Hello,

We sell motion parts from a catalogue to small automation shops, test labs and machine builders. We need an enclosed linear stage driven by a stepper motor, as one axis of a dispenser, test rig or small gantry. We expect to sell 600 a year. It is a mid-priced product: cost matters, but not ahead of accuracy.

The stage must carry 40 kg lying horizontally, over a 500 mm stroke, at 200 mm/s. Our selection tables list this class at 565 N of drive thrust at that speed, before friction. It should return to a position within 0.02 mm either way, whichever side it comes from. If a program overruns the stroke, the stage must stop without damage.

With its motor, but without the cable, it must stay within 1,000 mm long, 90 mm wide and 100 mm high, and weigh less than 9 kg.

These faces are fixed:
- Tooling: six M6 holes in two rows 63 mm apart, at 37 mm pitch.
- Machine bed: M5 screws in two rows 61 mm apart, at any pitch along the stage.
- Sensor brackets: M4 screws, anywhere along either side.
- Motor: 60 mm frame, 36 mm pilot, four M4 screws on a 50 mm square, 8 mm shaft. Our drivers give 4 A a phase from 48 V.

It works indoors at 10 to 40 °C, up to eight hours a day, among dust and light chips. Nothing should be able to fall inside, wherever the carriage stands. We don't need a sealing class.

Our customers do their own upkeep. They must be able to grease the stage and change the motor with ordinary keys, without disturbing the alignment or taking the stage off its bed.

Regards,
Purchasing, motion components

The designer's answer:

## What the numbers ask for

- **Weight:** 40 kg is about 400 N. It may rest on one corner hole of the load face, 37 mm along and 31.5 mm across from the middle.
- **Thrust:** 565 N at 200 mm/s. Near rest the motor can pull harder, and this peak sizes the structure.
- **Accuracy:** 0.02 mm either way leaves a band of 0.04 mm for all lost motion.
- **Overrun:** 40 kg and a carriage of about 1.3 kg hold 0.5 × 41.3 × 0.2² = 0.83 J, and the motor keeps pushing.

## Choosing the layout

| Choice | Taken | Alternative | Why it loses |
|---|---|---|---|
| Drive | Ball screw, 10 mm lead | Toothed belt, 60 mm a turn | 2π × 2.4 N m / 0.06 m = 251 N, even with the torque near rest |
| Lead | 10 mm, 1,200 rpm | 20 mm, 600 rpm | Needs 2 N m for the same thrust |
| Motor | In line, 892 mm overall | Beside the body | 80 + 60 = 140 mm wide; the limit is 90 |
| Guides | Two rails, 40 mm apart | One 12 mm rail | 400 N × 31.5 mm gives 1,050 N across 12 mm, but 315 N across 40 mm |
| Enclosure | Steel strip through the carriage | Bellows folding to a sixth | 100 mm folded at each end, where 32.5 mm is free; the stage grows to 1,027 mm |

## From motor torque to thrust

The motor is a 3 N m stepper, 102 mm long, wound for the 4 A a phase that the buyer's drivers give from 48 V. I count on 1 N m at 1,200 rpm and 2.4 N m near rest. At 90% screw efficiency, 2π × 0.9 × 1 / 0.01 = 565 N. The peak is 2.4 × 565 = 1,356 N. The jaw coupling is rated at 5 N m. At 1,200 rpm the rotor and screw hold 0.5 × 0.000094 kg m² × 126² = 0.75 J, which the end stops must absorb as well.

The screw is 16 mm in diameter and 13.1 mm at the groove's root. Over 700 mm, fixed at one end and supported at the other, it whirls near 5,000 rpm. Even with both ends merely supported, the figure is about 3,200 rpm.

Two 7001 angular-contact bearings, back to back, take thrust both ways at the motor end. The idle end runs in a 6000 bearing that floats in its holder. Aluminium outgrows steel by 700 × 0.0000115 × 30 = 0.24 mm over the temperature range, and the float toward the plate is 1 mm.

A full step is 10 / 200 = 0.05 mm, so positions in between need a microstepping driver. The nut is bought with selected balls, for 0.01 to 0.03 mm of axial play. That uses up to three quarters of the band.

## Keeping side load off the screw

Four long blocks on two 12 mm rails carry weight and moments. The load face is 44 mm above the screw, so thrust also tips the carriage. With the load's centre at the height of the load face, the worst block sees:

- weight: 400 / 4 = 100 N
- load off to the side: 400 × 31.5 / 40 / 2 = 158 N
- load off lengthwise: 400 × 37 / 60 / 2 = 123 N
- peak thrust: 1,356 × 44 / 60 / 2 = 497 N

That is about 880 N. Thrust off to the side adds 1,356 × 31.5 / 60 / 2 = 356 N sideways, and every 10 mm that the load's centre lies higher adds 113 N. At the load face that makes 880 + 356 = 1,236 N, against a static rating of about 5.9 kN for an MGN12H block.

The end plates stand on dowels in the base, placed from the rail seats. The slider has a rib that bears on the ground sides of one rail's blocks. Both ends of the screw and the nut thus refer to the same rail, and nothing is set by feel.

## A body that mounts anywhere and stays shut

The base has two T-slots underneath, 61 mm apart, for M5 nuts, and one in each side for M4 nuts. Eight M5 and twelve M4 nuts come captive in them. A plain groove low on each side takes toe clamps.

The side covers meet the base at 41 mm, above the side slots, so bracket loads stay in the base. Each cover hooks under a bead along the base and can rise only 0.3 mm. The pads, the carriage's lowest pieces above the covers, clear the flat strip by 0.5 mm.

The strip is 40 mm wide over a 30 mm slot and lies on magnetic tape. Acetal ramps lift it 8.5 mm through the carriage, and pads lay it down again. At a 40 mm bend radius, 0.15 mm steel sees 193,000 × 0.075 / 40 = 360 MPa, against a yield of about 965 MPa for full-hard 301. Each pass bends it both ways, though, so its fatigue life with laser-cut edges must be worked out before release.

Two holes in the motor bracket's neck let keys reach the lock nut's set screw and the screw's half of the coupling. Left open, they would let in chips up to 4.2 mm wide. An M5 set screw plugs each, and comes out with a 2.5 mm key. The thread ends inside the wall, so the plug can't be driven through.

## Materials and processes at 600 a year

| Pieces | Material | Process | What it asks of the shape |
|---|---|---|---|
| Base, side covers | 6063-T6 | Extruded, sawn, machined | One constant section; stock on the base's rail seats |
| End plates, slider, table, end caps, strip clamps | 6061-T6 | Milled | Related bores and dowel holes in one set-up |
| Motor bracket | 6061-T6 | Turned, milled | Both pilots in one chucking |
| Bearing holder | 6061-T6 | Turned | Pilot and seat in one chucking |
| Retainer, spacers | Steel C45 | Turned | Plain round forms |
| Carriage cover | 5052-H32 sheet | Laser-cut | Flat |
| Ramps, pads | Acetal | Milled | One arc across a block |
| Dust strip | Stainless 301 | Laser-cut, deburred | Flat; it bows elastically |
| Buffers | Nitrile rubber | Cut from tube | Plain sleeves |

The bases alone need 420 m of section a year, which suits extrusion. The small pieces are cut from stock, which needs no casting or moulding tools.

Rails, blocks, screw with nut, bearings, coupling, motor, magnetic tape and fasteners are bought.

## Cable

The motor's four leads leave the top of its rear cap, enter one sheath behind the motor and end in a four-pole plug. No wire runs inside the body, so none flexes there.

## Assembly, greasing and motor change

1. Dowels, sliding nuts and rails go into the base. Blocks and slider follow.
2. The drive plate, bearings, screw and bracket, with its two plugs, are built on the bench, then threaded through the slider.
3. The idle bearing goes onto the screw, and the covers slide on from the idle end. The idle plate closes the body.
4. Motor, table, ramps and strip follow, then the end caps with their pads, and the carriage cover.

For greasing, the carriage runs to the motor end. Three screws free the strip clamp there, and the strip is drawn back 45 mm. This bares the nut's nipple from above. Behind the carriage the strip bows up, and a nozzle reaches the inner sides of both rails through the slot. The strip's laser-cut edges could cut the hand that draws it back or smooths it, so they are deburred all round.

The motor comes off with four screws, taking its half of the coupling with it. This half must be set at the same distance from the new motor's face. The screw bearings stay clamped.

## Check against the brief

| Target | Verdict |
|---|---|
| 500 mm stroke | Met: 508 mm between buffers |
| 40 kg | Met by calculation with the load's centre at the load face, 1,236 N a block against 5.9 kN; taller loads must be checked against the blocks' rating |
| 200 mm/s | The screw allows it, at 1,200 rpm; motor torque at that speed to be tested |
| 565 N before friction | Calculated with no margin; motor torque to be tested |
| 0.02 mm either way | To be tested at a steady temperature; play alone takes up to 0.015 mm. Missed across 10 to 40 °C: at the idle end the nut drifts 540 × 0.0000115 × 30 = 0.19 mm against the base, which needs a linear scale or a correction in the control |
| Safe overrun | To be tested; rubber buffers at both ends |
| 1,000 × 90 × 100 mm | Met: 892 × 80 × 90 mm |
| Below 9 kg | Met by estimate: about 8.1 kg, against my own budget of 7.35 kg |
| Tooling, bed, sensor and motor faces | Met: M6 at 63 × 37 mm; M5 slots 61 mm apart; M4 slots along both sides; 60 mm flange, 36 mm pilot, M4 on a 50 mm square, 8 mm coupling bore |
| 10 to 40 °C | Met for the idle bearing, 0.24 mm of expansion in 1 mm of float; missed for the return to a position, as above; the rest to be tested |
| Eight hours a day | Life of screw, bearings, guides, strip and ramps to be tested |
| Nothing falls in | The motor bracket's two key holes are plugged; the whole to be tested with dust and chips |
| Greasing and motor change | Met for access: covers and end plates stay on; whether grease reaches the rails' outer sides is to be tested |
| Mid price | Not costed; needs suppliers' prices at 600 a year |

Weak spots that stay open:

- There is no brake. A ball screw runs back when the current is off, so a vertical axis needs a motor with a brake.
- There is no encoder. Lost steps go unnoticed until the machine homes again. The buyer must say whether that will do.
- Greasing opens the strip at one end, so the user must smooth it flat afterwards.
- At the limit of the tolerances the screw bends slightly, and the nut may see some 170 N sideways at the motor end. This is an estimate to be tested, and to be held against the side load that the nut's maker allows; if it is too much, the dowel places need closer tolerances.

design.py (build123d, millimetres) builds the pieces and their assembly, and ends with product, the parts list, where each made piece names the folder of its shop programs. Its other words: bodies: what moves as one, the first standing still; joins: how the copies of a body hold; joints: a tree, each at 0 in the pose drawn; stops: copies that meet at the end of a range; couples: gears, screws, belts and cables; cables: drawn only; order: each copy with the way it comes from, and how far; show: about six seconds of the product at work; bends: pressed aside as the other moves; carries: the load of its use; yearly: how many are made in a year; spec: the ratings, loads, sizes and flows of such a product; drives: what moves each axis; tools: tool points with their payload; unit: two parts of one bought reducer or screw. Part 1 of 2:

FILE: design.py
"""Enclosed ball-screw linear stage, 80 wide, 500 stroke, with an inline stepper motor.

Sizes are given in the stage's own frame: x runs from the idle plate's inner face toward the motor, and y across.
The stage stands a quarter turn round, so that it travels along the product's y. Plates and round pieces are drawn along their own z.
"""

from math import cos, radians, sin, tan

from build123d import *


# ---- Main sizes
STROKE = 500
BODY_L, BODY_W, BODY_H = 700, 80, 72
AXIS_Z = 46
CARRIAGE_X = 194
OVERTRAVEL = 4  # from the rated travel to each buffer
LEAD_IN = 0.5  # chamfer of seats, spigots and shaft ends

# ---- Fasteners, by thread size
PITCH = {3: 0.5, 4: 0.7, 5: 0.8, 6: 1.0}
CLEARANCE = {3: 3.4, 4: 4.5, 5: 5.5}
COUNTERBORE = {3: 6.0, 4: 7.5, 5: 9.4}
CAP_HEAD = {3: (5.5, 2.5), 4: (7, 3), 5: (8.5, 4)}  # ISO 4762: head and key
SUNK_HEAD = {3: (6.72, 2), 5: (11.2, 3)}  # ISO 10642: head and key
WASHER_D, WASHER_BORE, WASHER_T, WASHER_SPLIT = 8.8, 5.1, 1.6, 0.8  # DIN 7980 5, as pressed flat
SLIDING_NUT = {4: (10, 7, 2.5), 5: (20, 8, 4)}  # steel bars for the T-slots: length, width and thickness
DOWEL_D, DOWEL_L, DOWEL_SUNK = 4, 10, 6  # ISO 2338 m6
DOWEL_TIGHT, DOWEL_SLIP, DOWEL_SLIP_DEPTH, DOWEL_LEAD = 3.98, 4.02, 5, 0.3  # reamed holes
DOWEL_CLOCK = 4.3  # drilled hole for a dowel that only clocks a piloted piece

# ---- Base and side covers
EDGE_R = 0.4
BASE_WALL, BASE_FLOOR = 2.5, 11.5
BASE_VOID_W, BASE_VOID_Z, BASE_DECK = 20, (2.5, 10), 12.5
SEAT_Z, SEAT_W, REFERENCE_H, REFERENCE_W = 12, 13, 2.5, 3  # rail seats and their reference edges
FOOT_SLOT_Y, FOOT_SLOT_OPEN, FOOT_SLOT_W, FOOT_SLOT_Z = 30.5, 5.4, 8.6, (2.5, 7)  # T-slots for M5 sliding nuts, 5 N m
FOOT_SLOT_ROOF = 8  # room for the tips of the screws
FOOT_NUTS = 4  # captive in each slot
GROOVE_Z, GROOVE_DEPTH = (3.5, 9), 3.5
SLOT_Z, SLOT_OPEN = 35.5, 4.4
SLOT_LIP, SLOT_H, SLOT_DEPTH, SLOT_WALL = 1.6, 7.4, 3.2, 1.6  # side T-slot for M4 sliding nuts, 2 N m, wholly in the base
SLOT_NUTS, SLOT_NUT_GAP = 6, 0.5
SEAM_Z, SEAM_GAP = 41, 0.3  # the covers meet the base above that slot
TONGUE_T, TONGUE_TOP, TONGUE_PLAY, FORK_T = 2, 45, 0.3, 1.6  # each cover's foot straddles a tongue of the base
HOOK_W, HOOK_Z = 1.2, 43.2  # and hooks under a bead on it, which holds the cover down clear of the carriage
COVER_DOWEL, COVER_DOWEL_RIB = (36, 55), 7  # carries each end of a cover in its plate
COVER_WALL, OPENING_W, LIP_T, LIP_W = 2, 30, 3.5, 6
PORT_BOSS, PORT_SLIT = 8.6, 2  # screw port in the cover's corner
MAGNET_Y, MAGNET_W, MAGNET_T, MAGNET_GROOVE_W = 17.8, 3, 1.5, 3.2
END_THREAD = 13
BASE_DOWELS = [(-14.5, 6), (14.5, 6)]  # within 0.02 of the rail seats and the master edge; they place the screw's bearings

# ---- Guides: MGN12 rails and MGN12H blocks. The rail at -y is the master.
RAIL_Y, RAIL_W, RAIL_H, RAIL_L = 20, 12, 8, 670
RAIL_PITCH, RAIL_HOLES, RAIL_SINK, RAIL_THREAD = 25, 27, 4.5, 7.5
RACE_Z, RACE_R = 5.8, 1.2
BLOCK_L, BLOCK_STEEL_L, BLOCK_W, BLOCK_Z, BLOCK_PLAY = 45.4, 32.4, 27, (3, 13), 0.02
BLOCK_X, BLOCK_HOLES, BLOCK_THREAD = 30, 20, 3.5

# ---- End plates and strip clamps
PLATE_T, PLATE_CORNER_R = 15, 0.5
UPPER_SCREWS = [(-34, 66), (34, 66)]
LOWER_SCREWS = [(-22, 5.5), (22, 5.5)]
PLATE_RELIEF = 0.2  # the plates stay clear of the bed that the base is bolted to
NOTCH_R, NOTCH_DEPTH, LOWER_SINK = 6.5, 6, 7
CLAMP_W, CLAMP_T, CLAMP_PITCH, CLAMP_INSET = 52, 4, 15.5, 5
CLAMP_THREAD = 7

# ---- Ball screw SFU1610
SCREW_D, LEAD, BALL_GROOVE_R, BALL_CIRCLE_R = 16, 10, 1.65, 8.2
NUT_D, NUT_L, NUT_FLANGE_D, NUT_FLATS, NUT_FLANGE_T, NUT_CIRCLE = 28, 57, 48, 40, 10, 38
NUT_ANGLES, NUT_THREAD = (0, 45, 135, 180, 225, 315), 11.5
NUT_PLAY = (0.01, 0.03)  # axial, set by the screw's maker with selected oversize balls
# The nipple stands on the flange's upper flat, under the slot and beyond the carriage's end cap. With the carriage at the motor end and
# the clamp there off, the strip is drawn back 45 into a bow: this bares the nipple from above, and both rails behind the carriage
NIPPLE_AF, NIPPLE_H, NIPPLE_THREAD, GREASE_PORT_L, GREASE_WAY_D = 7, 3, 5.5, 7, 2  # DIN 3405 A M6
BUFFER_D, BUFFER_BORE, BUFFER_CUP = 28, 19, 28.5  # 90 Shore A, bonded to its seat with cyanoacrylate
IDLE_BUFFER_D, IDLE_BUFFER_BORE = 38, 30  # likewise; it passes over the idle bearing

# ---- Idle bearing, 6000
IDLE_BORE, IDLE_D, BEARING_W = 10, 26, 8
IDLE_JOURNAL_D, IDLE_JOURNAL_L = 10.01, 11  # m5
CLIP_GROOVE_D, CLIP_GROOVE_W, CLIP_T = 9.6, 1.1, 1  # DIN 471 10
HOLDER_CIRCLE = 32
HOLDER_D, HOLDER_L, HOLDER_SUNK, HOLDER_PLAY = 38, 16, 8, 0.04
HOLDER_SEAT_L, HOLDER_BORE, HOLDER_THREAD, IDLE_FLOAT = 13, 20, 6.5, 1
HOLDER_NOSE_D, HOLDER_NOSE_L = IDLE_BUFFER_BORE - 0.2, 4  # centres the buffer

# ---- Fixed bearings, two 7001 back to back
FIXED_BORE, FIXED_D, SHOULDER_BORE, PLATE_CUP_L = 12, 28, 23, 3
SPIGOT_D, SPIGOT_L, SPIGOT_PLAY = 42, 8.5, 0.04
RETAINER_D, RETAINER_T, RETAINER_CIRCLE, RETAINER_THREAD = 41, 4.5, 35, 7
NOSE_D, NOSE_L, RETAINER_GAP = FIXED_D - 0.1, 2, 0.5  # the gap outlasts the rings' width tolerance, so the nose always clamps them
SPACER_D, SPACER_BORE, SPACER_L, SPACER_EDGE = 17, 12.05, 6, 0.3
LOCK_AF, LOCK_D, LOCK_L, LOCK_PITCH, LOCK_THREAD_L = 19, 22, 8, 1, 11
STUB_D, STUB_L = 10, 13

# ---- Motor bracket and coupling
NECK_D, NECK_L, FLANGE_T, FLANGE_R = 59.5, 47, 12, 4
KEY_HOLE_ANGLE = 155
PILOT_L, NECK_CIRCLE, NECK_ANGLES, NECK_THREAD, NECK_SINK = 4, 52, (30, 150, 210, 330), 9.5, 7
KEY_PLUG_SINK, KEY_PLUG_THREAD = 2.2, 7.5  # M5; the thread ends inside the wall, so that a plug can't be driven through
COUPLING_D, COUPLING_L, HUB_L, COUPLING_SCREW_Y, COUPLING_SCREW_SEAT, COUPLING_SLIT = 25, 30, 10, 8.5, 3.5, 1

# ---- Motor, NEMA 24
MOTOR_W, MOTOR_HOLES, MOTOR_FLANGE_T = 60, 50, 7
FRONT_CAP_L, STATOR_L, REAR_CAP_L = 11, 79, 12
SCALLOP_R, SCALLOP_EDGE_R, MOTOR_CORNER = 5.5, 2.5, 2.5
EJECTOR_PLACES, EJECTOR_W, EJECTOR_L = (13, 18), 2.5, 2
STACK_MARK_Y, STACK_MARK_R = -7, 0.4
GROMMET_Y, GROMMET_W, GROMMET_H, GROMMET_SUNK = 3, 10, 6, 5
MOTOR_PILOT_D, MOTOR_PILOT_L, MOTOR_SHAFT_D, MOTOR_SHAFT_L = 36, 1.6, 8, 21
ROTOR_D, WINDING_D, WINDING_L, MOTOR_BEARING_D, MOTOR_BEARING_W, TIE_SQUARE = 35, 50, 7, 22, 7, 31
CORE_D, CORE_PITCH, SHEATH_D = 1.4, 1.6, 4.5
PLUG_L, PLUG_W, PLUG_H, PLUG_PITCH = 18, 21, 12, 5.08

# ---- Carriage
CARRIAGE_W, CARRIAGE_Z, TABLE_L, CAP_L = 77, (73, 90), 105, 15
CHANNEL_W, LID_W, LID_SCREW_X, LID_SCREW_Y = 50.6, 50, 60.5, 21
LID_T, LID_RECESS = 3.04, 3.3  # the cover stays under the load face
RIB_Y, LOAD_PITCH, CAP_SCREW_Z, CAP_SINK = 31.5, 37, 83.5, 5
LOAD_THREAD, CAP_THREAD = 10, 7.5
FLOOR_L, FLOOR_T, FLOOR_R = 44, 7, 5  # the table's floor, which the strip passes over
TABLE_SCREWS = [(x, y) for x in (-12, 12) for y in (-7, 7)]
TABLE_DOWELS, TABLE_THREAD = [(0, -8), (0, 8)], 10.2
SLIDER_L, SLIDER_W, SLIDER_TOP, SLIDER_BORE = 138, 34, 66, 20
FOOT_W, FOOT_T, EAR_L, EAR_TAPER, EAR_R = 66, 5, 16, 10, 10
DATUM_H, DATUM_PLAY = 3, 0.1  # a rib under the slider bears on the master blocks' ground sides, and clears the others
FIN_L, FIN_W, FIN_R = 72, 28, 2  # the slider's fin, which rises through the slot

# ---- Dust strip and its guides
STRIP_W = 40
STRIP_T, STRIP_INSET = 0.15, 1.5  # full hard, and so magnetic
STRIP_SLOT_L = 5.4  # under the clamps, to set the strip without tension
HUMP_H, HUMP_X, HUMP_ANGLE, HUMP_R = 8.5, 31, 18, 40  # the strip's way through the carriage
SHOE_W, SHOE_R = 38, HUMP_R - 0.03  # ramps and pads
RAMP_X, RAMP_SCREW_X, RAMP_SCREW_Y, RAMP_SEAT, RAMP_THREAD = (22.5, 37), 30.5, 7, 2.5, 7
PAD_X, PAD_SCREW_X, PAD_SCREW_Y, PAD_SEAT, PAD_TOP = (53, 65), 59, 10, 2.5, 79
PAD_GAP = 0.5  # over the strip where it lies on the covers, whose height is as extruded
PAD_POCKET_L, PAD_POCKET_W, PAD_POCKET_R = 13, 47, 3.5


def polar(diameter, angles):
    return [(diameter / 2 * cos(radians(a)), diameter / 2 * sin(radians(a))) for a in angles]


def mirrored(half):
    """The corners of a whole section from those of its right half."""
    return half + [(-u, v, r) for u, v, r in reversed(half)]


# ---- Places that follow from the sizes
SIDE = BODY_W / 2
SLOT_FRONT, SLOT_BACK = SIDE - SLOT_LIP, SIDE - SLOT_LIP - SLOT_DEPTH
TONGUE_Y = SIDE - COVER_WALL - (TONGUE_T + TONGUE_PLAY) / 2
COVER_DOWELS = [(way * COVER_DOWEL[0], COVER_DOWEL[1]) for way in (-1, 1)]
RAIL_SCREWS = [(BODY_L / 2 + (i - (RAIL_HOLES - 1) / 2) * RAIL_PITCH, y) for y in (-RAIL_Y, RAIL_Y) for i in range(RAIL_HOLES)]
BLOCKS = [(x, y) for x in (-BLOCK_X, BLOCK_X) for y in (-RAIL_Y, RAIL_Y)]
BLOCK_PATTERN = [(u * BLOCK_HOLES / 2, v * BLOCK_HOLES / 2) for u in (-1, 1) for v in (-1, 1)]
BLOCK_SCREWS = [(x + u, y + v) for x, y in BLOCKS for u, v in BLOCK_PATTERN]
SLIDER_Z = SEAT_Z + BLOCK_Z[1]
DATUM_Y = (BLOCK_W / 2 - RAIL_Y, RAIL_Y - BLOCK_W / 2 - DATUM_PLAY)
NUT_SCREWS = polar(NUT_CIRCLE, NUT_ANGLES)
NUT_SEAT_L = NUT_L - NUT_FLANGE_T + 1
CLAMP_SCREWS = (-CLAMP_PITCH, 0, CLAMP_PITCH)
HOLDER_SCREWS = polar(HOLDER_CIRCLE, (0, 90, 180, 270))
RETAINER_SCREWS = polar(RETAINER_CIRCLE, (0, 90, 180, 270))
NECK_SCREWS = polar(NECK_CIRCLE, NECK_ANGLES)
NECK_DOWEL = (NECK_CIRCLE / 2, 0)
NECK_FLAT = BODY_H - AXIS_Z
BRACKET_L = NECK_L + FLANGE_T
MOTOR_SCREWS = [(u * MOTOR_HOLES / 2, v * MOTOR_HOLES / 2) for u in (-1, 1) for v in (-1, 1)]
TIE_SCREWS = [(u * TIE_SQUARE / 2, v * TIE_SQUARE / 2) for u in (-1, 1) for v in (-1, 1)]
LOAD_HOLES = [(x, y) for y in (-RIB_Y, RIB_Y) for x in (-LOAD_PITCH, 0, LOAD_PITCH)]
LID_SCREWS = [(x, y) for x in (-LID_SCREW_X, LID_SCREW_X) for y in (-LID_SCREW_Y, LID_SCREW_Y)]
RAMP_SCREWS = [(x, y) for x in (-RAMP_SCREW_X, RAMP_SCREW_X) for y in (-RAMP_SCREW_Y, RAMP_SCREW_Y)]
PAD_SCREWS = [(x, y) for x in (-PAD_SCREW_X, PAD_SCREW_X) for y in (-PAD_SCREW_Y, PAD_SCREW_Y)]
CARRIAGE_L, CARRIAGE_H = TABLE_L + 2 * CAP_L, CARRIAGE_Z[1] - CARRIAGE_Z[0]
STRIP_X = (-PLATE_T + STRIP_INSET, BODY_L + PLATE_T - STRIP_INSET)
STRIP_HOLES = [(x, y) for x in (-CLAMP_INSET, BODY_L + CLAMP_INSET) for y in CLAMP_SCREWS]
HUMP_RUN = HUMP_H / tan(radians(HUMP_ANGLE))
HUMP_TANGENT = (HUMP_R + STRIP_T / 2) * tan(radians(HUMP_ANGLE / 2))
RAMP_CENTRE = (HUMP_X - HUMP_TANGENT, BODY_H + HUMP_H - HUMP_R - CARRIAGE_Z[0])
PAD_CENTRE = (HUMP_X + HUMP_RUN + HUMP_TANGENT, BODY_H + STRIP_T + HUMP_R - PAD_TOP)
PAD_H = PAD_TOP - BODY_H - STRIP_T - PAD_GAP

IDLE_SHOULDER_X = HOLDER_L - HOLDER_SUNK - HOLDER_SEAT_L + IDLE_FLOAT + BEARING_W
IDLE_BUFFER_X = HOLDER_L - HOLDER_SUNK - HOLDER_NOSE_L
BRACKET_X = BODY_L + PLATE_T
RETAINER_X = BRACKET_X + SPIGOT_L + RETAINER_GAP - NOSE_L
FIXED_SEAT_L = 2 * BEARING_W + NOSE_L - RETAINER_GAP
FIXED_X = RETAINER_X - 2 * BEARING_W
LOCK_X = RETAINER_X + SPACER_L
STUB_X = LOCK_X + LOCK_L + 1
COUPLING_X = STUB_X + COUPLING_L / 2
MOTOR_X = BRACKET_X + BRACKET_L
REAR_CAP_X = MOTOR_X + FRONT_CAP_L + STATOR_L
KEY_HOLE_Z = LOCK_X + LOCK_L / 2 - BRACKET_X
HUB_HOLE_Z = STUB_X + HUB_L / 2 - BRACKET_X
NUT_X = CARRIAGE_X + SLIDER_L / 2
RATED = ((BODY_L - STROKE) / 2 - CARRIAGE_X, (BODY_L + STROKE) / 2 - CARRIAGE_X)
TRAVEL = (RATED[0] - OVERTRAVEL, RATED[1] + OVERTRAVEL)
DRIVE_BUFFER_X = NUT_X + NUT_FLANGE_T + TRAVEL[1]
BUFFER_L = BODY_L + PLATE_CUP_L - DRIVE_BUFFER_X
IDLE_BUFFER_L = CARRIAGE_X - SLIDER_L / 2 + TRAVEL[0] - IDLE_BUFFER_X
PLUG_AT = (REAR_CAP_X + 100, 58, 0)

UP = (Align.CENTER, Align.CENTER, Align.MIN)
DOWN = (Align.CENTER, Align.CENTER, Align.MAX)


# ---- Features. Holes go down the z of the places that are active.
def outline(corners, plane=Plane.XY):
    """A sketch through corners (u, v, radius)."""
    with BuildSketch(plane) as sketch:
        with BuildLine():
            Polyline(*[c[:2] for c in corners], close=True)
        make_face()
        for radius in {c[2] for c in corners} - {0}:
            spots = [Vector(u, v) for u, v, r in corners if r == radius]
            fillet([p for p in sketch.vertices() if any((Vector(p) - s).length < 1e-6 for s in spots)], radius)
    return sketch.sketch


def drilled(diameter, depth):
    Cylinder(diameter / 2, depth, align=DOWN, mode=Mode.SUBTRACT)


def tapped(size, depth):
    drilled(size, depth)
    drilled(size - PITCH[size], depth + 3 * PITCH[size])


def seat(diameter, depth, lead=LEAD_IN):
    drilled(diameter, depth)
    Cone(diameter / 2, diameter / 2 + lead, lead, align=DOWN, mode=Mode.SUBTRACT)


def countersunk(size, depth):
    seat(CLEARANCE[size], depth, (SUNK_HEAD[size][0] - CLEARANCE[size]) / 2)


def level(z, way=1):
    """The plane at height z, looking up or down, with x as the piece's."""
    return Plane((0, 0, z), x_dir=(1, 0, 0), z_dir=(0, 0, way))


def across(x, way=1):
    """The plane square to the travel at x, looking along it or against it, with v upward."""
    return Plane((x, 0, 0), x_dir=(0, way, 0), z_dir=(way, 0, 0))


def about_axis(points):
    return [(u, v + AXIS_Z) for u, v in points]


def from_below(points):
    return [(u, -v) for u, v in points]


# ---- Body
def base_section(stock=0, edge_stock=0):
    """The base's extrusion, with stock on the mounting face, the rail seats and their reference edges."""
    r, edge = EDGE_R, RAIL_Y - RAIL_W / 2
    mouth, room, (ledge, shoulder) = FOOT_SLOT_OPEN / 2, FOOT_SLOT_W / 2, FOOT_SLOT_Z
    sill, back = SLOT_Z - SLOT_H / 2, SLOT_BACK - SLOT_WALL
    foot_slot = [(mouth, -stock, r), (mouth, ledge, r / 2), (room, ledge, r / 2), (room, shoulder, r), (mouth, shoulder, r), (mouth, FOOT_SLOT_ROOF, r)]
    side_slot = [(SIDE, SLOT_OPEN / 2, r), (SLOT_FRONT, SLOT_OPEN / 2, r / 2), (SLOT_FRONT, SLOT_H / 2, r / 2), (SLOT_BACK, SLOT_H / 2, r / 2)]
    flank, bead = TONGUE_T / 2, TONGUE_T / 2 + HOOK_W
    tongue = [(flank, SEAM_Z, r / 2), (flank, TONGUE_TOP, 2 * r), (-bead, TONGUE_TOP, 2 * r), (-bead, HOOK_Z, r), (-flank, HOOK_Z, r), (-flank, SEAM_Z, r / 2)]
    half = [(FOOT_SLOT_Y - u, v, q) for u, v, q in foot_slot] + [(FOOT_SLOT_Y + u, v, q) for u, v, q in reversed(foot_slot)]
    half += [(SIDE, -stock, PLATE_CORNER_R), (SIDE, GROOVE_Z[0], r), (SIDE - GROOVE_DEPTH, GROOVE_Z[0], r), (SIDE - GROOVE_DEPTH, GROOVE_Z[1], r), (SIDE, GROOVE_Z[1], r)]
    half += [(u, SLOT_Z - v, q) for u, v, q in side_slot] + [(u, SLOT_Z + v, q) for u, v, q in reversed(side_slot)]
    half += [(SIDE, SEAM_Z, r / 2), *[(TONGUE_Y + u, v, q) for u, v, q in tongue], (back, SEAM_Z, r)]
    half += [(back, sill - 1, 1), (SIDE - BASE_WALL, sill - 4, 1), (SIDE - BASE_WALL, BASE_FLOOR, 1), (edge + SEAT_W, BASE_FLOOR, r), (edge + SEAT_W, SEAT_Z + stock, 0)]
    half += [(edge + edge_stock, SEAT_Z + stock, 0), (edge + edge_stock, SEAT_Z + REFERENCE_H, 0), (edge - REFERENCE_W, SEAT_Z + REFERENCE_H, r), (edge - REFERENCE_W, BASE_DECK, r)]
    with BuildSketch() as section:
        add(outline(mirrored(half)))
        with Locations((0, sum(BASE_VOID_Z) / 2)):
            RectangleRounded(BASE_VOID_W, BASE_VOID_Z[1] - BASE_VOID_Z[0], 1.5, mode=Mode.SUBTRACT)
    return section.sketch


def make_base():
    with BuildPart() as base:
        extrude(Plane.YZ * base_section(), BODY_L, dir=(1, 0, 0))
        with Locations(level(SEAT_Z)), Locations(*RAIL_SCREWS):
            tapped(3, RAIL_THREAD)
        with Locations(across(0, -1), across(BODY_L)):
            with Locations(*LOWER_SCREWS):
                tapped(5, END_THREAD)
            with Locations(*BASE_DOWELS):
                drilled(DOWEL_TIGHT, DOWEL_SUNK + 1)
    return base.part


def cover_section():
    """The side cover's extrusion, with a screw port, a rib for its dowels and a forked foot with a hook."""
    r, (port_y, port_z), (pin_y, pin_z) = EDGE_R, UPPER_SCREWS[1], COVER_DOWEL
    inner, roof, lip, boss = SIDE - COVER_WALL, BODY_H - COVER_WALL, OPENING_W / 2, PORT_BOSS / 2
    near, far = MAGNET_Y - MAGNET_GROOVE_W / 2, MAGNET_Y + MAGNET_GROOVE_W / 2
    foot, crown, fork, rib = SEAM_Z + SEAM_GAP, TONGUE_TOP + SEAM_GAP, inner - TONGUE_T - TONGUE_PLAY, COVER_DOWEL_RIB / 2
    leg, toe = fork - HOOK_W, HOOK_Z - SEAM_GAP
    corners = [(SIDE, foot, r / 2), (SIDE, BODY_H, PLATE_CORNER_R), (far, BODY_H, 0), (far, BODY_H - MAGNET_T, 0), (near, BODY_H - MAGNET_T, 0), (near, BODY_H, 0)]
    corners += [(lip, BODY_H, r), (lip, BODY_H - LIP_T, r), (lip + LIP_W, BODY_H - LIP_T, 1), (lip + LIP_W + 2, roof, 1)]
    corners += [(port_y - boss, roof, 1), (port_y - boss, port_z - boss, boss), (inner, port_z - boss, 1)]
    corners += [(inner, pin_z + rib, 1), (pin_y - rib, pin_z + rib, rib - r), (pin_y - rib, pin_z - rib, rib - r), (inner, pin_z - rib, 1)]
    corners += [(inner, crown + FORK_T, 1), (leg - FORK_T, crown + FORK_T, 1), (leg - FORK_T, foot, r), (fork, foot, r)]
    corners += [(fork, toe, r), (leg, toe, r), (leg, crown, r), (inner, crown, r), (inner, foot, r)]
    with BuildSketch() as section:
        add(outline(corners))
        with Locations(Location((port_y, port_z), 225)):
            Circle((5 - PITCH[5]) / 2, mode=Mode.SUBTRACT)
            Rectangle(PORT_BOSS, PORT_SLIT, align=(Align.MIN, Align.CENTER), mode=Mode.SUBTRACT)
    return section.sketch


def make_side_cover():
    """As long as the base within 0.02, so that the plates bear on all three and their screws have no gap to draw shut."""
    (port_y, port_z), (pin_y, pin_z) = UPPER_SCREWS[1], COVER_DOWEL
    with BuildPart() as cover:
        extrude(Plane.YZ * cover_section(), BODY_L / 2, both=True)
        for way in (-1, 1):
            with Locations(across(way * BODY_L / 2, way)):
                with Locations((way * port_y, port_z)):
                    drilled(5, END_THREAD)
                with Locations((way * pin_y, pin_z)):
                    drilled(DOWEL_TIGHT, DOWEL_SUNK + 1)
    return cover.part


def plate_blank():
    with BuildSketch() as blank:
        with Locations((0, PLATE_RELIEF)):
            RectangleRounded(BODY_W, BODY_H - PLATE_RELIEF, PLATE_CORNER_R, align=(Align.CENTER, Align.MIN))
    return blank.sketch


def clamp_threads(z):
    with Locations(*[Plane((u, BODY_H, z), z_dir=(0, 1, 0)) for u in CLAMP_SCREWS]):
        tapped(3, CLAMP_THREAD)


def make_idle_plate():
    with BuildPart() as plate:
        extrude(plate_blank(), -PLATE_T)
        with Locations((0, AXIS_Z)):
            seat(HOLDER_D, HOLDER_SUNK)  # pilots the bearing holder
        with Locations(*BASE_DOWELS, *COVER_DOWELS):
            seat(DOWEL_SLIP, DOWEL_SLIP_DEPTH, DOWEL_LEAD)
        with Locations(*UPPER_SCREWS, *LOWER_SCREWS):
            drilled(CLEARANCE[5], PLATE_T)
        with BuildSketch(level(-PLATE_T)):
            with Locations(*[(u + (NOTCH_R if u > 0 else -NOTCH_R), v + NOTCH_R) for u, v in UPPER_SCREWS]):
                RectangleRounded(4 * NOTCH_R, 4 * NOTCH_R, NOTCH_R)
        extrude(amount=NOTCH_DEPTH, mode=Mode.SUBTRACT)
        with Locations(level(-PLATE_T, -1)):
            with Locations(*from_below(LOWER_SCREWS)):
                drilled(COUNTERBORE[5], LOWER_SINK)
            with Locations(*from_below(about_axis(HOLDER_SCREWS))):
                countersunk(3, PLATE_T - HOLDER_SUNK)
        clamp_threads(-CLAMP_INSET)
    return plate.part


def make_drive_plate():
    top = PLATE_T + SPIGOT_L
    with BuildPart() as plate:
        extrude(plate_blank(), PLATE_T)
        with Locations((0, AXIS_Z, PLATE_T)):
            Cylinder((SPIGOT_D - SPIGOT_PLAY) / 2, SPIGOT_L, align=UP)  # pilots the bracket
        chamfer(plate.edges().group_by(Axis.Z)[-1], LEAD_IN)
        with Locations(level(top)):
            with Locations((0, AXIS_Z)):
                seat(FIXED_D, FIXED_SEAT_L)  # H7 seat of the 7001 pair
                drilled(SHOULDER_BORE, top)
            with Locations(*about_axis(RETAINER_SCREWS)):
                tapped(3, RETAINER_THREAD)
        with Locations(level(PLATE_T)):
            with Locations(*UPPER_SCREWS, *LOWER_SCREWS):
                drilled(CLEARANCE[5], PLATE_T)
            with Locations(*about_axis(NECK_SCREWS)):
                drilled(CLEARANCE[4], PLATE_T)
            with Locations(*about_axis([NECK_DOWEL])):
                drilled(DOWEL_TIGHT, DOWEL_SUNK + 1)
        with Locations(level(0, -1)):
            with Locations((0, -AXIS_Z)):
                seat(BUFFER_CUP, PLATE_CUP_L)
            with Locations(*from_below(about_axis(NECK_SCREWS))):
                drilled(COUNTERBORE[4], NECK_SINK)
            with Locations(*from_below(BASE_DOWELS)):
                seat(DOWEL_SLIP, PLATE_T, DOWEL_LEAD)  # right through, so that they are reamed with the bearing seat
            with Locations(*from_below(COVER_DOWELS)):
                seat(DOWEL_SLIP, DOWEL_SLIP_DEPTH, DOWEL_LEAD)
        clamp_threads(CLAMP_INSET)
    return plate.part


def make_strip_clamp():
    with BuildPart() as clamp:
        with BuildSketch():
            with Locations((PLATE_T / 2, 0)):
                RectangleRounded(PLATE_T, CLAMP_W, PLATE_CORNER_R)
        extrude(amount=CLAMP_T)
        with Locations(*[(CLAMP_INSET, y, CLAMP_T) for y in CLAMP_SCREWS]):
            countersunk(3, CLAMP_T)
    return clamp.part


def make_dust_strip():
    """A springy band that lies on the covers and bows up through the carriage. The band stays still; its bow travels with the carriage.
    Its edges are deburred all round, for the hand that smooths it."""
    shift = STRIP_T / 2 * tan(radians(HUMP_ANGLE / 2))

    def skin(z, out, foot_r, crest_r):
        foot, crest = HUMP_X + HUMP_RUN + out, HUMP_X + out
        return [(STRIP_X[0], z, 0), (CARRIAGE_X - foot, z, foot_r), (CARRIAGE_X - crest, z + HUMP_H, crest_r),
                (CARRIAGE_X + crest, z + HUMP_H, crest_r), (CARRIAGE_X + foot, z, foot_r), (STRIP_X[1], z, 0)]

    under, over = skin(0, -shift, HUMP_R + STRIP_T, HUMP_R), skin(STRIP_T, shift, HUMP_R, HUMP_R + STRIP_T)
    with BuildPart() as strip:
        extrude(outline(under + over[::-1], Plane.XZ), STRIP_W / 2, both=True)
        with BuildSketch():
            with Locations(*STRIP_HOLES):
                SlotOverall(STRIP_SLOT_L, CLEARANCE[3])
        extrude(amount=STRIP_T, mode=Mode.SUBTRACT)
    return strip.part


# ---- Bearing pieces and motor bracket
def make_bearing_holder():
    """Screwed to the idle plate first. Its seat opens toward the motor, and slides over the bearing as the plate goes on."""
    with BuildPart() as holder:
        Cylinder((HOLDER_D - HOLDER_PLAY) / 2, HOLDER_L - HOLDER_NOSE_L, align=UP)
        chamfer(holder.edges().filter_by(GeomType.CIRCLE), LEAD_IN)
        Cylinder(HOLDER_NOSE_D / 2, HOLDER_L, align=UP)
        chamfer(holder.edges().group_by(Axis.Z)[-1], LEAD_IN)
        with Locations(level(HOLDER_L)):
            seat(IDLE_D, HOLDER_SEAT_L)  # H7; the 6000's outer ring floats in it
            drilled(HOLDER_BORE, HOLDER_L)
        with Locations(level(0, -1)), Locations(*HOLDER_SCREWS):
            tapped(3, HOLDER_THREAD)
    return holder.part


def make_bearing_retainer():
    with BuildPart() as retainer:
        Cylinder(RETAINER_D / 2, RETAINER_T, align=DOWN)
        Cylinder(NOSE_D / 2, RETAINER_T + NOSE_L, align=DOWN)
        drilled(SHOULDER_BORE, RETAINER_T + NOSE_L)
        ends = retainer.edges().filter_by(GeomType.CIRCLE).group_by(Axis.Z)
        chamfer(ends[0] + ends[-1], EDGE_R)
        with Locations(*RETAINER_SCREWS):
            drilled(CLEARANCE[3], RETAINER_T)
    return retainer.part


def ring(outside, bore, length, edge):
    with BuildPart() as part:
        Cylinder(outside / 2, length, align=UP)
        Hole(bore / 2)
        chamfer(part.edges().filter_by(GeomType.CIRCLE), edge)
    return part.part


def make_spacer():
    return ring(SPACER_D, SPACER_BORE, SPACER_L, SPACER_EDGE)


def tube(outside, bore, length):
    with BuildPart() as part:
        Cylinder(outside / 2, length, align=UP)
        Hole(bore / 2)
    return part.part


def make_buffer():
    return tube(BUFFER_D, BUFFER_BORE, BUFFER_L)


def make_idle_buffer():
    return tube(IDLE_BUFFER_D, IDLE_BUFFER_BORE, IDLE_BUFFER_L)


def key_holes():
    """Where keys pass the bracket's neck: to the lock nut's set screw, and from the far side to retighten the screw's hub on the mounted stage."""
    return [radial(NECK_D, KEY_HOLE_ANGLE, KEY_HOLE_Z), Plane((NECK_D / 2, -COUPLING_SCREW_Y, HUB_HOLE_Z), z_dir=(1, 0, 0))]


def make_motor_bracket():
    with BuildPart() as bracket:
        with BuildSketch():
            Circle(NECK_D / 2)
            Rectangle(NECK_D + 2, 2 * NECK_FLAT, mode=Mode.INTERSECT)
        extrude(amount=NECK_L)
        with BuildSketch(level(NECK_L)):
            RectangleRounded(MOTOR_W, MOTOR_W, FLANGE_R)
        extrude(amount=FLANGE_T)
        with Locations(level(BRACKET_L)):
            seat(MOTOR_PILOT_D, PILOT_L)  # NEMA 24: 36 pilot, M4 on a 50 square
            with Locations(*MOTOR_SCREWS):
                drilled(4, FLANGE_T)
        with Locations(level(0, -1)):
            seat(SPIGOT_D, BRACKET_L - PILOT_L)
            with Locations(*NECK_SCREWS):
                tapped(4, NECK_THREAD)
            with Locations(NECK_DOWEL):
                drilled(DOWEL_CLOCK, DOWEL_SLIP_DEPTH)
        with Locations(*key_holes()):
            drilled(5, KEY_PLUG_THREAD)
            drilled(5 - PITCH[5], NECK_D / 4)
    return bracket.part


# ---- Carriage
def slider_plan():
    """The slider's body from above: it widens to the nut's flange at the motor end."""
    end, side, ear = SLIDER_L / 2, SLIDER_W / 2, NUT_FLANGE_D / 2
    half = [(-end, side, 0), (end - EAR_L - EAR_TAPER, side, EAR_R), (end - EAR_L, ear, FIN_R), (end, ear, 0)]
    return half + [(x, -y, r) for x, y, r in reversed(half)]


def make_slider():
    with BuildPart() as slider:
        with Locations((0, sum(DATUM_Y) / 2, SLIDER_Z)):
            Box(SLIDER_L, DATUM_Y[1] - DATUM_Y[0], DATUM_H, align=DOWN)
        chamfer(slider.edges().filter_by(Axis.X).group_by(Axis.Z)[0], LEAD_IN)
        with Locations((0, 0, SLIDER_Z)):
            Box(SLIDER_L, FOOT_W, FOOT_T, align=UP)
        extrude(outline(slider_plan(), level(SLIDER_Z)), SLIDER_TOP - SLIDER_Z, dir=(0, 0, 1))
        with BuildSketch(level(SLIDER_TOP)):
            RectangleRounded(FIN_L, FIN_W, FIN_R)
        extrude(amount=CARRIAGE_Z[0] - SLIDER_TOP)
        with Locations(level(SLIDER_Z + FOOT_T)), Locations(*BLOCK_SCREWS):
            drilled(CLEARANCE[3], FOOT_T)
        with Locations(level(CARRIAGE_Z[0])):
            with Locations(*[p for p in BLOCK_SCREWS if abs(p[1]) < RAIL_Y]):
                drilled(COUNTERBORE[3], CARRIAGE_Z[0] - SLIDER_Z - FOOT_T)
            with Locations(*TABLE_SCREWS):
                tapped(5, TABLE_THREAD)
            with Locations(*RAMP_SCREWS):
                tapped(3, RAMP_THREAD)
            with Locations(*TABLE_DOWELS):
                drilled(DOWEL_TIGHT, DOWEL_SUNK + 1)
        with Locations(across(SLIDER_L / 2)):
            with Locations((0, AXIS_Z)):
                seat(NUT_D, NUT_SEAT_L)  # H7 for the SFU1610 nut, within 0.02 of the block seats and the rib
                drilled(SLIDER_BORE, SLIDER_L)
            with Locations(*about_axis(NUT_SCREWS)):
                tapped(5, NUT_THREAD)
    return slider.part


def make_table():
    with BuildPart() as table:
        Box(TABLE_L, CARRIAGE_W, CARRIAGE_H, align=UP)
        with Locations((0, 0, FLOOR_T)):
            Box(TABLE_L, CHANNEL_W, CARRIAGE_H, align=UP, mode=Mode.SUBTRACT)
        with BuildSketch():
            with GridLocations(FLOOR_L + TABLE_L, 0, 2, 1):
                RectangleRounded(TABLE_L, CHANNEL_W, FLOOR_R)  # the strip rises through these
        extrude(amount=FLOOR_T, mode=Mode.SUBTRACT)
        with Locations(level(CARRIAGE_H)), Locations(*LOAD_HOLES):
            tapped(6, LOAD_THREAD)
        with Locations(level(FLOOR_T)):
            with Locations(*TABLE_SCREWS):
                countersunk(5, FLOOR_T)
            with Locations(*TABLE_DOWELS):
                drilled(DOWEL_SLIP, FLOOR_T)
        with Locations(across(-TABLE_L / 2, -1), across(TABLE_L / 2)):
            with Locations(*[(y, CAP_SCREW_Z - CARRIAGE_Z[0]) for y in (-RIB_Y, RIB_Y)]):
                tapped(4, CAP_THREAD)
    return table.part


def make_end_cap():
    """x = 0 is the face that bears on the table."""
    with BuildPart() as cap:
        Box(CAP_L, CARRIAGE_W, CARRIAGE_H, align=(Align.MIN, Align.CENTER, Align.MIN))
        with Locations((CAP_L / 2, 0, CARRIAGE_H)):
            Box(CAP_L, CHANNEL_W, LID_RECESS, align=DOWN, mode=Mode.SUBTRACT)
        with BuildSketch():
            RectangleRounded(2 * PAD_POCKET_L, PAD_POCKET_W, PAD_POCKET_R)
        extrude(amount=PAD_TOP - CARRIAGE_Z[0], mode=Mode.SUBTRACT)
        with Locations(*[(x - TABLE_L / 2, y, CARRIAGE_H) for x, y in LID_SCREWS + PAD_SCREWS if x > 0]):
            drilled(3, CARRIAGE_Z[1] - PAD_TOP)
        with Locations(across(CAP_L)), Locations(*[(y, CAP_SCREW_Z - CARRIAGE_Z[0]) for y in (-RIB_Y, RIB_Y)]):
            drilled(CLEARANCE[4], CAP_L)
            drilled(COUNTERBORE[4], CAP_SINK)
    return cap.part


def make_carriage_cover():
    with BuildPart() as lid:
        Box(CARRIAGE_L, LID_W, LID_T, align=UP)
        with Locations(level(LID_T)), Locations(*LID_SCREWS):
            countersunk(3, LID_T)
    return lid.part


def shoe_section(span, centre, height):
    """A block from z = 0 upward or downward, cut off by the arc that the strip slides on."""
    with BuildSketch(Plane.XZ) as section:
        with Locations((sum(span) / 2, height / 2)):
            Rectangle(span[1] - span[0], abs(height))
        with Locations(centre):
            Circle(SHOE_R, mode=Mode.INTERSECT)
    return section.sketch


def make_strip_ramp():
    with BuildPart() as ramp:
        extrude(shoe_section(RAMP_X, RAMP_CENTRE, HUMP_H), SHOE_W / 2, both=True)
        with Locations(*[(x, y, HUMP_H) for x, y in RAMP_SCREWS if x > 0]):
            drilled(CLEARANCE[3], HUMP_H)
            drilled(COUNTERBORE[3], HUMP_H - RAMP_SEAT)
    return ramp.part


def make_hold_down_pad():
    with BuildPart() as pad:
        extrude(shoe_section(PAD_X, PAD_CENTRE, -PAD_H), SHOE_W / 2, both=True)
        with Locations(level(-PAD_H, -1)), Locations(*[p for p in PAD_SCREWS if p[0] > 0]):
            drilled(CLEARANCE[3], PAD_H)
            drilled(COUNTERBORE[3], PAD_H - PAD_SEAT)
    return pad.part


# ---- Bought: guides and ball screw
def rail_section(play=0):
    with BuildSketch(Plane.YZ) as section:
        Rectangle(RAIL_W + 2 * play, RAIL_H + play, align=(Align.CENTER, Align.MIN))
        with Locations((-RAIL_W / 2, RACE_Z), (RAIL_W / 2, RACE_Z)):
            Circle(RACE_R - play, mode=Mode.SUBTRACT)
    return section.sketch


def make_rail():
    with BuildPart() as rail:
        extrude(rail_section(), RAIL_L / 2, both=True)
        with Locations(level(RAIL_H)), GridLocations(RAIL_PITCH, 0, RAIL_HOLES, 1):
            drilled(3.5, RAIL_H)
            drilled(COUNTERBORE[3], RAIL_SINK)
    return rail.part


def make_guide_block():
    height = BLOCK_Z[1] - BLOCK_Z[0]
    with BuildPart() as block:
        with Locations((0, 0, BLOCK_Z[0])):
            Box(BLOCK_L, BLOCK_W - 0.6, height - 0.4, align=UP)  # end caps with wipers
            chamfer(block.edges().filter_by(Axis.Z), 0.8)
            Box(BLOCK_STEEL_L, BLOCK_W, height, align=UP)
        extrude(rail_section(BLOCK_PLAY), BLOCK_L, both=True, mode=Mode.SUBTRACT)
        with Locations(level(BLOCK_Z[1])), Locations(*BLOCK_PATTERN):
            drilled(3, BLOCK_THREAD)
    return block.part


def make_ball_screw():
    """z is the stage's x."""
    shoulder, clip = FIXED_X - SPACER_L, IDLE_SHOULDER_X - BEARING_W
    with BuildPart() as turn:
        with BuildLine() as way:
            Helix(LEAD, LEAD, BALL_CIRCLE_R)
        with BuildSketch(Plane(way.line @ 0, z_dir=way.line % 0)):
            Circle(BALL_GROOVE_R)
        sweep(path=way.line, is_frenet=True)
    with BuildPart() as screw:
        with Locations((0, 0, IDLE_SHOULDER_X)):
            Cylinder(SCREW_D / 2, shoulder - IDLE_SHOULDER_X, align=UP)
        with Locations(*[(0, 0, IDLE_SHOULDER_X + 3 + i * LEAD) for i in range(int((shoulder - IDLE_SHOULDER_X - 6) / LEAD))]):
            add(turn.part, mode=Mode.SUBTRACT)
        with Locations((0, 0, IDLE_SHOULDER_X)):
            Cylinder(IDLE_JOURNAL_D / 2, IDLE_JOURNAL_L, align=DOWN)
        with Locations((0, 0, shoulder)):
            Cylinder(FIXED_BORE / 2, STUB_X - shoulder, align=UP)
            Cylinder(STUB_D / 2, STUB_X + STUB_L - shoulder, align=UP)
        ends = screw.edges().filter_by(GeomType.CIRCLE).group_by(Axis.Z)
        chamfer(ends[0] + ends[-1], LEAD_IN)
        with BuildSketch(level(clip)):
            Circle(IDLE_BORE)
            Circle(CLIP_GROOVE_D / 2, mode=Mode.SUBTRACT)
        extrude(amount=-CLIP_GROOVE_W, mode=Mode.SUBTRACT)
    return screw.part


def radial(diameter, angle, z):
    (u, v), = polar(diameter, [angle])
    return Plane((u, v, z), x_dir=(0, 0, 1), z_dir=(u, v, 0))


NIPPLE_SEAT = radial(NUT_FLATS, 90, NUT_FLANGE_T / 2)


def make_ball_nut():
    """z = 0 is the face of the flange that bears on the slider."""
    body = NUT_L - NUT_FLANGE_T
    with BuildPart() as nut:
        Cylinder(NUT_D / 2 - 0.01, body, align=DOWN)
        chamfer(nut.edges().group_by(Axis.Z)[0], LEAD_IN)
        with BuildSketch():
            Circle(NUT_FLANGE_D / 2)
            Rectangle(NUT_FLANGE_D + 2, NUT_FLATS, mode=Mode.INTERSECT)
        extrude(amount=NUT_FLANGE_T)
        with Locations(level(NUT_FLANGE_T)):
            drilled(SCREW_D + 0.1, NUT_L)
            with Locations(*NUT_SCREWS):
                drilled(CLEARANCE[5], NUT_FLANGE_T)
        with Locations(level(NUT_FLANGE_T), level(-body, -1)):
            drilled(SCREW_D + 6, 0.5)  # wipers
        with Locations(*[radial(NUT_D, 90 + 120 * i, -body * (i + 1) / 4) for i in range(3)]):
            drilled(9, 1)  # ball returns
        with Locations(NIPPLE_SEAT):
            drilled(6, GREASE_PORT_L)
            drilled(GREASE_WAY_D, NUT_FLATS / 2)
    return nut.part


def make_grease_nipple():
    with BuildPart() as nipple:
        with BuildSketch():
            RegularPolygon(NIPPLE_AF / 2, 6, major_radius=False)
        extrude(amount=NIPPLE_H)
        Cylinder(3, NIPPLE_THREAD, align=DOWN)
        with Locations(level(NIPPLE_H)):
            seat(GREASE_WAY_D, NIPPLE_H + NIPPLE_THREAD, (NIPPLE_AF - GREASE_WAY_D - 1) / 2)  # funnel for the gun's nozzle
    return nipple.part


def make_circlip():
    with BuildPart() as clip:
        with BuildSketch():
            with Locations((0, 0.35)):
                Circle(6.3)
            with Locations((-2, -6.4), (2, -6.4)):
                Circle(1.6)
                Circle(0.75, mode=Mode.SUBTRACT)
            Circle(CLIP_GROOVE_D / 2, mode=Mode.SUBTRACT)
            Rectangle(1, IDLE_BORE, align=(Align.CENTER, Align.MAX), mode=Mode.SUBTRACT)
        extrude(amount=-CLIP_T)
    return clip.part


def make_lock_nut():
    with BuildPart() as nut:
        with BuildSketch():
            Circle(LOCK_D / 2)
            Rectangle(LOCK_AF, LOCK_AF, rotation=KEY_HOLE_ANGLE + 45, mode=Mode.INTERSECT)
        extrude(amount=LOCK_L)
        Hole(FIXED_BORE / 2)
        with Locations(radial(LOCK_D, KEY_HOLE_ANGLE, LOCK_L / 2)):
            drilled(3, LOCK_D / 2)
    return nut.part


# ---- Bought: coupling
def jaws(angle, play):
    """Two opposite jaws of a hub, between the spider's legs."""
    reach = COUPLING_D
    with BuildSketch() as sketch:
        with PolarLocations(0, 2, angle):
            Polygon((0, 0), *polar(2 * reach, (-25 - play, 25 + play)), align=None)
        Circle(COUPLING_D / 2 + play, mode=Mode.INTERSECT)
        Circle(7 - play, mode=Mode.SUBTRACT)
    return sketch.sketch


def clamp_seat(way):
    """Where a hub's clamp screw bears: under the axis, with its head toward the key hole."""
    return Plane((COUPLING_SCREW_SEAT, -COUPLING_SCREW_Y, way * (COUPLING_L - HUB_L) / 2), z_dir=(1, 0, 0))


def make_coupling_hub(bore, way):
    """z = 0 is the coupling's middle; the hub lies to the side that way gives."""
    gap, middle = COUPLING_L / 2 - HUB_L, way * (COUPLING_L - HUB_L) / 2
    with BuildPart() as hub:
        with Locations((0, 0, middle)):
            Cylinder(COUPLING_D / 2, HUB_L)
            Hole(bore / 2)
            Box(COUPLING_SLIT, COUPLING_D, HUB_L, align=(Align.CENTER, Align.MAX, Align.CENTER), mode=Mode.SUBTRACT)
        extrude(level(way * gap) * jaws(90 + way * 45, 0), 2 * gap - 1, dir=(0, 0, -way))
        with Locations(clamp_seat(way)):
            Cylinder(COUNTERBORE[3] / 2, COUPLING_D, align=UP, mode=Mode.SUBTRACT)
            drilled(CLEARANCE[3], COUPLING_SCREW_SEAT)
            drilled(3, COUPLING_D)
    return hub.part


def make_coupling_spider():
    gap = COUPLING_L / 2 - HUB_L
    with BuildPart() as spider:
        Cylinder(COUPLING_D / 2, 2 * gap)
        Hole(STUB_D / 2 + 0.3)
        for angle in (45, 135):
            extrude(jaws(angle, 0.01), gap, both=True, mode=Mode.SUBTRACT)
    return spider.part


# ---- Bought: stepper motor. z = 0 is its mounting face for the front cap and the rotor, and the front end of each other piece.
def motor_section():
    side, notch = MOTOR_W / 2, MOTOR_HOLES / 2 - SCALLOP_R
    quarter = [(side, notch, SCALLOP_EDGE_R), (notch, notch, SCALLOP_R), (notch, side, SCALLOP_EDGE_R)]
    return outline([(u * c - v * s, u * s + v * c, r) for c, s in ((1, 0), (0, 1), (-1, 0), (0, -1)) for u, v, r in quarter])


def make_motor_front_cap():
    with BuildPart() as cap:
        Box(MOTOR_W, MOTOR_W, MOTOR_FLANGE_T, align=UP)
        chamfer(cap.edges().filter_by(Axis.Z), MOTOR_CORNER)
        extrude(motor_section(), FRONT_CAP_L)
        Cylinder(MOTOR_PILOT_D / 2 - 0.02, MOTOR_PILOT_L, align=DOWN)
        with Locations(level(FRONT_CAP_L)):
            drilled(MOTOR_BEARING_D, MOTOR_BEARING_W + 2)
            drilled(MOTOR_SHAFT_D + 2, FRONT_CAP_L + MOTOR_PILOT_L)
            with Locations(*MOTOR_SCREWS):
                drilled(CLEARANCE[4], FRONT_CAP_L)
            with Locations(*TIE_SCREWS):
                drilled(3, FRONT_CAP_L - 2)
        with PolarLocations(MOTOR_W / 2, 4), Locations(*[(0, v) for v in EJECTOR_PLACES]):
            Box(2 * EJECTOR_L, EJECTOR_W, EJECTOR_L, align=UP, mode=Mode.SUBTRACT)  # ejector notches
    return cap.part


def make_motor_stator():
    with BuildPart() as stator:
        extrude(motor_section(), STATOR_L)
        Hole(ROTOR_D / 2 + 0.3)
        with Locations(*TIE_SCREWS):
            Hole(CLEARANCE[3] / 2)
        with Locations((STACK_MARK_Y, MOTOR_W / 2)):
            Cylinder(STACK_MARK_R, STATOR_L, align=UP, mode=Mode.SUBTRACT)  # the notch that the laminations are stacked by
    return stator.part


def make_motor_rear_cap():
    with BuildPart() as cap:
        extrude(motor_section(), REAR_CAP_L)
        chamfer(cap.edges().group_by(Axis.Z)[-1], 0.8)
        with Locations(level(0, -1)):
            drilled(MOTOR_BEARING_D, MOTOR_BEARING_W + 2)
            drilled(MOTOR_SHAFT_D + 4, REAR_CAP_L)
        with Locations(level(REAR_CAP_L)), Locations(*TIE_SCREWS):
            drilled(CLEARANCE[3], REAR_CAP_L)
            drilled(COUNTERBORE[3], 3)
        with BuildSketch():
            Circle(WINDING_D / 2)
            Circle(MOTOR_BEARING_D / 2 + 2, mode=Mode.SUBTRACT)
            with Locations((GROMMET_Y, MOTOR_W / 2)):
                Rectangle(GROMMET_W, 2 * GROMMET_W)
        extrude(amount=WINDING_L, mode=Mode.SUBTRACT)  # room for the winding's ends and its leads
        with Locations((GROMMET_Y, MOTOR_W / 2)):
            Box(GROMMET_W, 2 * GROMMET_SUNK, REAR_CAP_L, align=UP, mode=Mode.SUBTRACT)
    return cap.part


def make_motor_grommet():
    with BuildPart() as grommet:
        with Locations((GROMMET_Y, MOTOR_W / 2 - GROMMET_SUNK + GROMMET_H / 2)):
            Box(GROMMET_W, GROMMET_H, REAR_CAP_L, align=UP)
        fillet(grommet.edges().group_by(Axis.Y)[-1], 0.8)
        with BuildSketch(Plane.XZ):
            with Locations((GROMMET_Y, WINDING_L / 2)):
                RectangleRounded(4 * CORE_PITCH + 0.4, CORE_PITCH + 0.4, CORE_D / 2)
        extrude(amount=-MOTOR_W, mode=Mode.SUBTRACT)
    return grommet.part

def make_motor_rotor():
    length = FRONT_CAP_L + STATOR_L + REAR_CAP_L - 0.5
    with BuildPart() as rotor:
        with Locations((0, 0, -MOTOR_SHAFT_L)):
            Cylinder(MOTOR_SHAFT_D / 2, MOTOR_SHAFT_L + length, align=UP)
        chamfer(rotor.edges().filter_by(GeomType.CIRCLE), LEAD_IN)
        with Locations((0, 0, FRONT_CAP_L + STATOR_L / 2)):
            Cylinder(ROTOR_D / 2, STATOR_L - 4)
            Cylinder(MOTOR_SHAFT_D / 2 + 1.5, STATOR_L + 3.9)
        with Locations((-MOTOR_SHAFT_D / 2, 0, -MOTOR_SHAFT_L)):
            Box(1, MOTOR_SHAFT_D, 15, align=UP, mode=Mode.SUBTRACT)  # flat
    return rotor.part


def make_motor_plug():
    with BuildPart() as plug:
        Box(PLUG_L / 2, PLUG_W, PLUG_H, align=(Align.MIN, Align.CENTER, Align.MIN))
        with Locations((PLUG_L / 2, 0, 1)), GridLocations(0, PLUG_PITCH, 1, 4):
            Box(PLUG_L / 2, PLUG_PITCH - 0.8, PLUG_H / 2, align=(Align.MIN, Align.CENTER, Align.MIN))
        chamfer(plug.edges().filter_by(Axis.X).group_by(Axis.X)[-1].group_by(Axis.Z)[0], 1.2)  # keys
        with Locations((PLUG_L / 4, 0, PLUG_H)), GridLocations(0, PLUG_PITCH, 1, 4):
            drilled(3.5, 3)
        with Locations(across(0, -1)), Locations((0, PLUG_H / 3)), GridLocations(PLUG_PITCH, 0, 4, 1):
            drilled(2.8, 3)
    return plug.part


# ---- Bought: fasteners
def socket(key, z, depth):
    with BuildSketch(level(z)) as hexagon:
        RegularPolygon(key / 2, 6, major_radius=False)
    extrude(hexagon.sketch, -depth, mode=Mode.SUBTRACT)


def make_cap_screw(size, length):
    head, key = CAP_HEAD[size]
    with BuildPart() as screw:
        Cylinder(head / 2, size, align=UP)
        Cylinder(size / 2, length, align=DOWN)
        ends = screw.edges().group_by(Axis.Z)
        chamfer(ends[0] + ends[-1], size / 10)
        socket(key, size, 0.55 * size)
    return screw.part


def make_sunk_screw(size, length):
    head, key = SUNK_HEAD[size]
    with BuildPart() as screw:
        Cone(size / 2, head / 2, (head - size) / 2, align=DOWN)
        Cylinder(size / 2, length, align=DOWN)
        chamfer(screw.edges().group_by(Axis.Z)[0], size / 10)
        socket(key, 0, 0.44 * size)
    return screw.part


def make_set_screw(size, length):
    with BuildPart() as screw:
        Cylinder(size / 2, length, align=DOWN)
        chamfer(screw.edges().group_by(Axis.Z)[0], 0.12 * size)
        socket(size / 2, 0, 0.4 * size)
    return screw.part


def make_dowel():
    with BuildPart() as dowel:
        Cylinder(DOWEL_D / 2, DOWEL_L, align=UP)
        chamfer(dowel.edges().filter_by(GeomType.CIRCLE), 0.4)
    return dowel.part


def make_spring_washer():
    with BuildPart() as washer:
        with BuildSketch():
            Circle(WASHER_D / 2)
            Circle(WASHER_BORE / 2, mode=Mode.SUBTRACT)
            Rectangle(WASHER_SPLIT, WASHER_D, align=(Align.CENTER, Align.MIN), mode=Mode.SUBTRACT)
        extrude(amount=WASHER_T)
    return washer.part


def make_sliding_nut(size):
    length, width, thickness = SLIDING_NUT[size]
    with BuildPart() as nut:
        with BuildSketch():
            RectangleRounded(length, width, LEAD_IN)
            Circle(size / 2, mode=Mode.SUBTRACT)
        extrude(amount=thickness)
    return nut.part


def make_magnet_strip():
    with BuildPart() as tape:
        Box(BODY_L - 1, MAGNET_W, MAGNET_T, align=DOWN)
    return tape.part


# ---- Placing
def world(x, y, z):
    """A point or direction of the stage, in the product's frame."""
    return [-y, x, z]


def at(x, y, z, turn=0):
    return Location(tuple(world(x, y, z)), (0, 0, 90 + turn))


def along(x, y=0, z=AXIS_Z, way=1):
    """A piece's z along the travel, and its y upward."""
    return at(x, y, z) * Location(across(0, way))


def on_carriage(x, y, z, turn=0):
    return at(CARRIAGE_X + x, y, z, turn)


if __name__ == "__main__":
    side_cover, magnet_strip, strip_clamp = make_side_cover(), make_magnet_strip(), make_strip_clamp()
    slot_nut, foot_nut, spring_washer, key_plug = make_sliding_nut(4), make_sliding_nut(5), make_spring_washer(), make_set_screw(5, 5)
    rail, guide_block, dowel, spacer = make_rail(), make_guide_block(), make_dowel(), make_spacer()
    end_cap, strip_ramp, hold_down_pad = make_end_cap(), make_strip_ramp(), make_hold_down_pad()
    fixed_outer, fixed_inner = ring(FIXED_D, 17.3, BEARING_W, 0.05), ring(17.1, FIXED_BORE, BEARING_W, 0.05)
    idle_outer, idle_inner = ring(IDLE_D, 15.3, BEARING_W, 0.05), ring(15.1, IDLE_BORE, BEARING_W, 0.05)
    motor_bearing, tie_screw = ring(MOTOR_BEARING_D, MOTOR_SHAFT_D + 0.04, MOTOR_BEARING_W, 0.3), make_cap_screw(3, 95)
    m3x8, m3x10, m4x16, m5x20, m5x25 = [make_cap_screw(*size) for size in ((3, 8), (3, 10), (4, 16), (5, 20), (5, 25))]
    sunk_m3x8, sunk_m3x10, sunk_m3x12, sunk_m5x16 = [make_sunk_screw(*size) for size in ((3, 8), (3, 10), (3, 12), (5, 16))]
    nut_l, nut_w, nut_t = SLIDING_NUT[4]
    slot_nuts = [(BODY_L - (i + 0.5) * (nut_l + SLOT_NUT_GAP), way * (SLOT_FRONT - SLOT_DEPTH / 2) + nut_t / 2, SLOT_Z - (SLOT_H - nut_w) / 2) for way in (-1, 1) for i in range(SLOT_NUTS)]
    dowel_ends = ((DOWEL_SUNK, -1), (BODY_L - DOWEL_SUNK, 1))
    idle_seats = [along(sink - PLATE_T, y, z, -1) for sink, row in ((LOWER_SINK, LOWER_SCREWS), (NOTCH_DEPTH, UPPER_SCREWS)) for y, z in row]
    drive_seats = [along(BRACKET_X, y, z) for y, z in LOWER_SCREWS + UPPER_SCREWS]

    assembly = Compound(children=[
        at(0, 0, 0) * make_base(),  # Base-1
        *[at(BODY_L / 2, 0, 0, turn) * side_cover for turn in (180, 0)],  # Side cover
        *[at(BODY_L / 2, y, BODY_H) * magnet_strip for y in (-MAGNET_Y, MAGNET_Y)],  # Magnet strip
        *[at(*place) * Rot(90, 0, 0) * slot_nut for place in slot_nuts],  # Slot nut
        *[at(BODY_L * (i + 0.5) / FOOT_NUTS, y, FOOT_SLOT_Z[0]) * foot_nut for y in (-FOOT_SLOT_Y, FOOT_SLOT_Y) for i in range(FOOT_NUTS)],  # Foot nut
        *[at(BODY_L / 2, y, SEAT_Z) * rail for y in (-RAIL_Y, RAIL_Y)],  # Rail
        *[at(x, y, SEAT_Z + RAIL_H - RAIL_SINK) * m3x10 for x, y in RAIL_SCREWS],  # Rail screw
        *[along(x, y, z, way) * dowel for x, way in dowel_ends for y, z in BASE_DOWELS],  # Plate dowel
        *[along(x, y, z, way) * dowel for y, z in COVER_DOWELS for x, way in dowel_ends],  # Cover dowel
        along(0, z=0) * make_idle_plate(),  # Idle plate-1
        *[place * Pos(0, 0, WASHER_T) * m5x20 for place in idle_seats],  # Idle plate screw
        along(-HOLDER_SUNK) * make_bearing_holder(),  # Bearing holder-1
        *[along(-PLATE_T, y, z, -1) * sunk_m3x12 for y, z in about_axis(HOLDER_SCREWS)],  # Holder screw
        along(IDLE_SHOULDER_X - BEARING_W) * idle_outer,  # Idle bearing outer ring-1
        along(IDLE_SHOULDER_X - BEARING_W) * idle_inner,  # Idle bearing inner ring-1
        along(IDLE_SHOULDER_X - BEARING_W) * make_circlip(),  # Circlip-1
        along(IDLE_BUFFER_X) * make_idle_buffer(),  # Idle buffer-1
        along(DRIVE_BUFFER_X) * make_buffer(),  # Buffer-1
        along(BODY_L, z=0) * make_drive_plate(),  # Drive plate-1
        *[place * Pos(0, 0, WASHER_T) * m5x25 for place in drive_seats],  # Drive plate screw
        *[place * spring_washer for place in idle_seats + drive_seats],  # Spring washer
        *[along(FIXED_X + i * BEARING_W) * fixed_outer for i in range(2)],  # Fixed bearing outer ring
        *[along(FIXED_X + i * BEARING_W) * fixed_inner for i in range(2)],  # Fixed bearing inner ring
        along(RETAINER_X + NOSE_L + RETAINER_T) * make_bearing_retainer(),  # Bearing retainer-1
        *[along(RETAINER_X + NOSE_L + RETAINER_T, y, z) * m3x10 for y, z in about_axis(RETAINER_SCREWS)],  # Retainer screw
        along(0) * make_ball_screw(),  # Ball screw-1
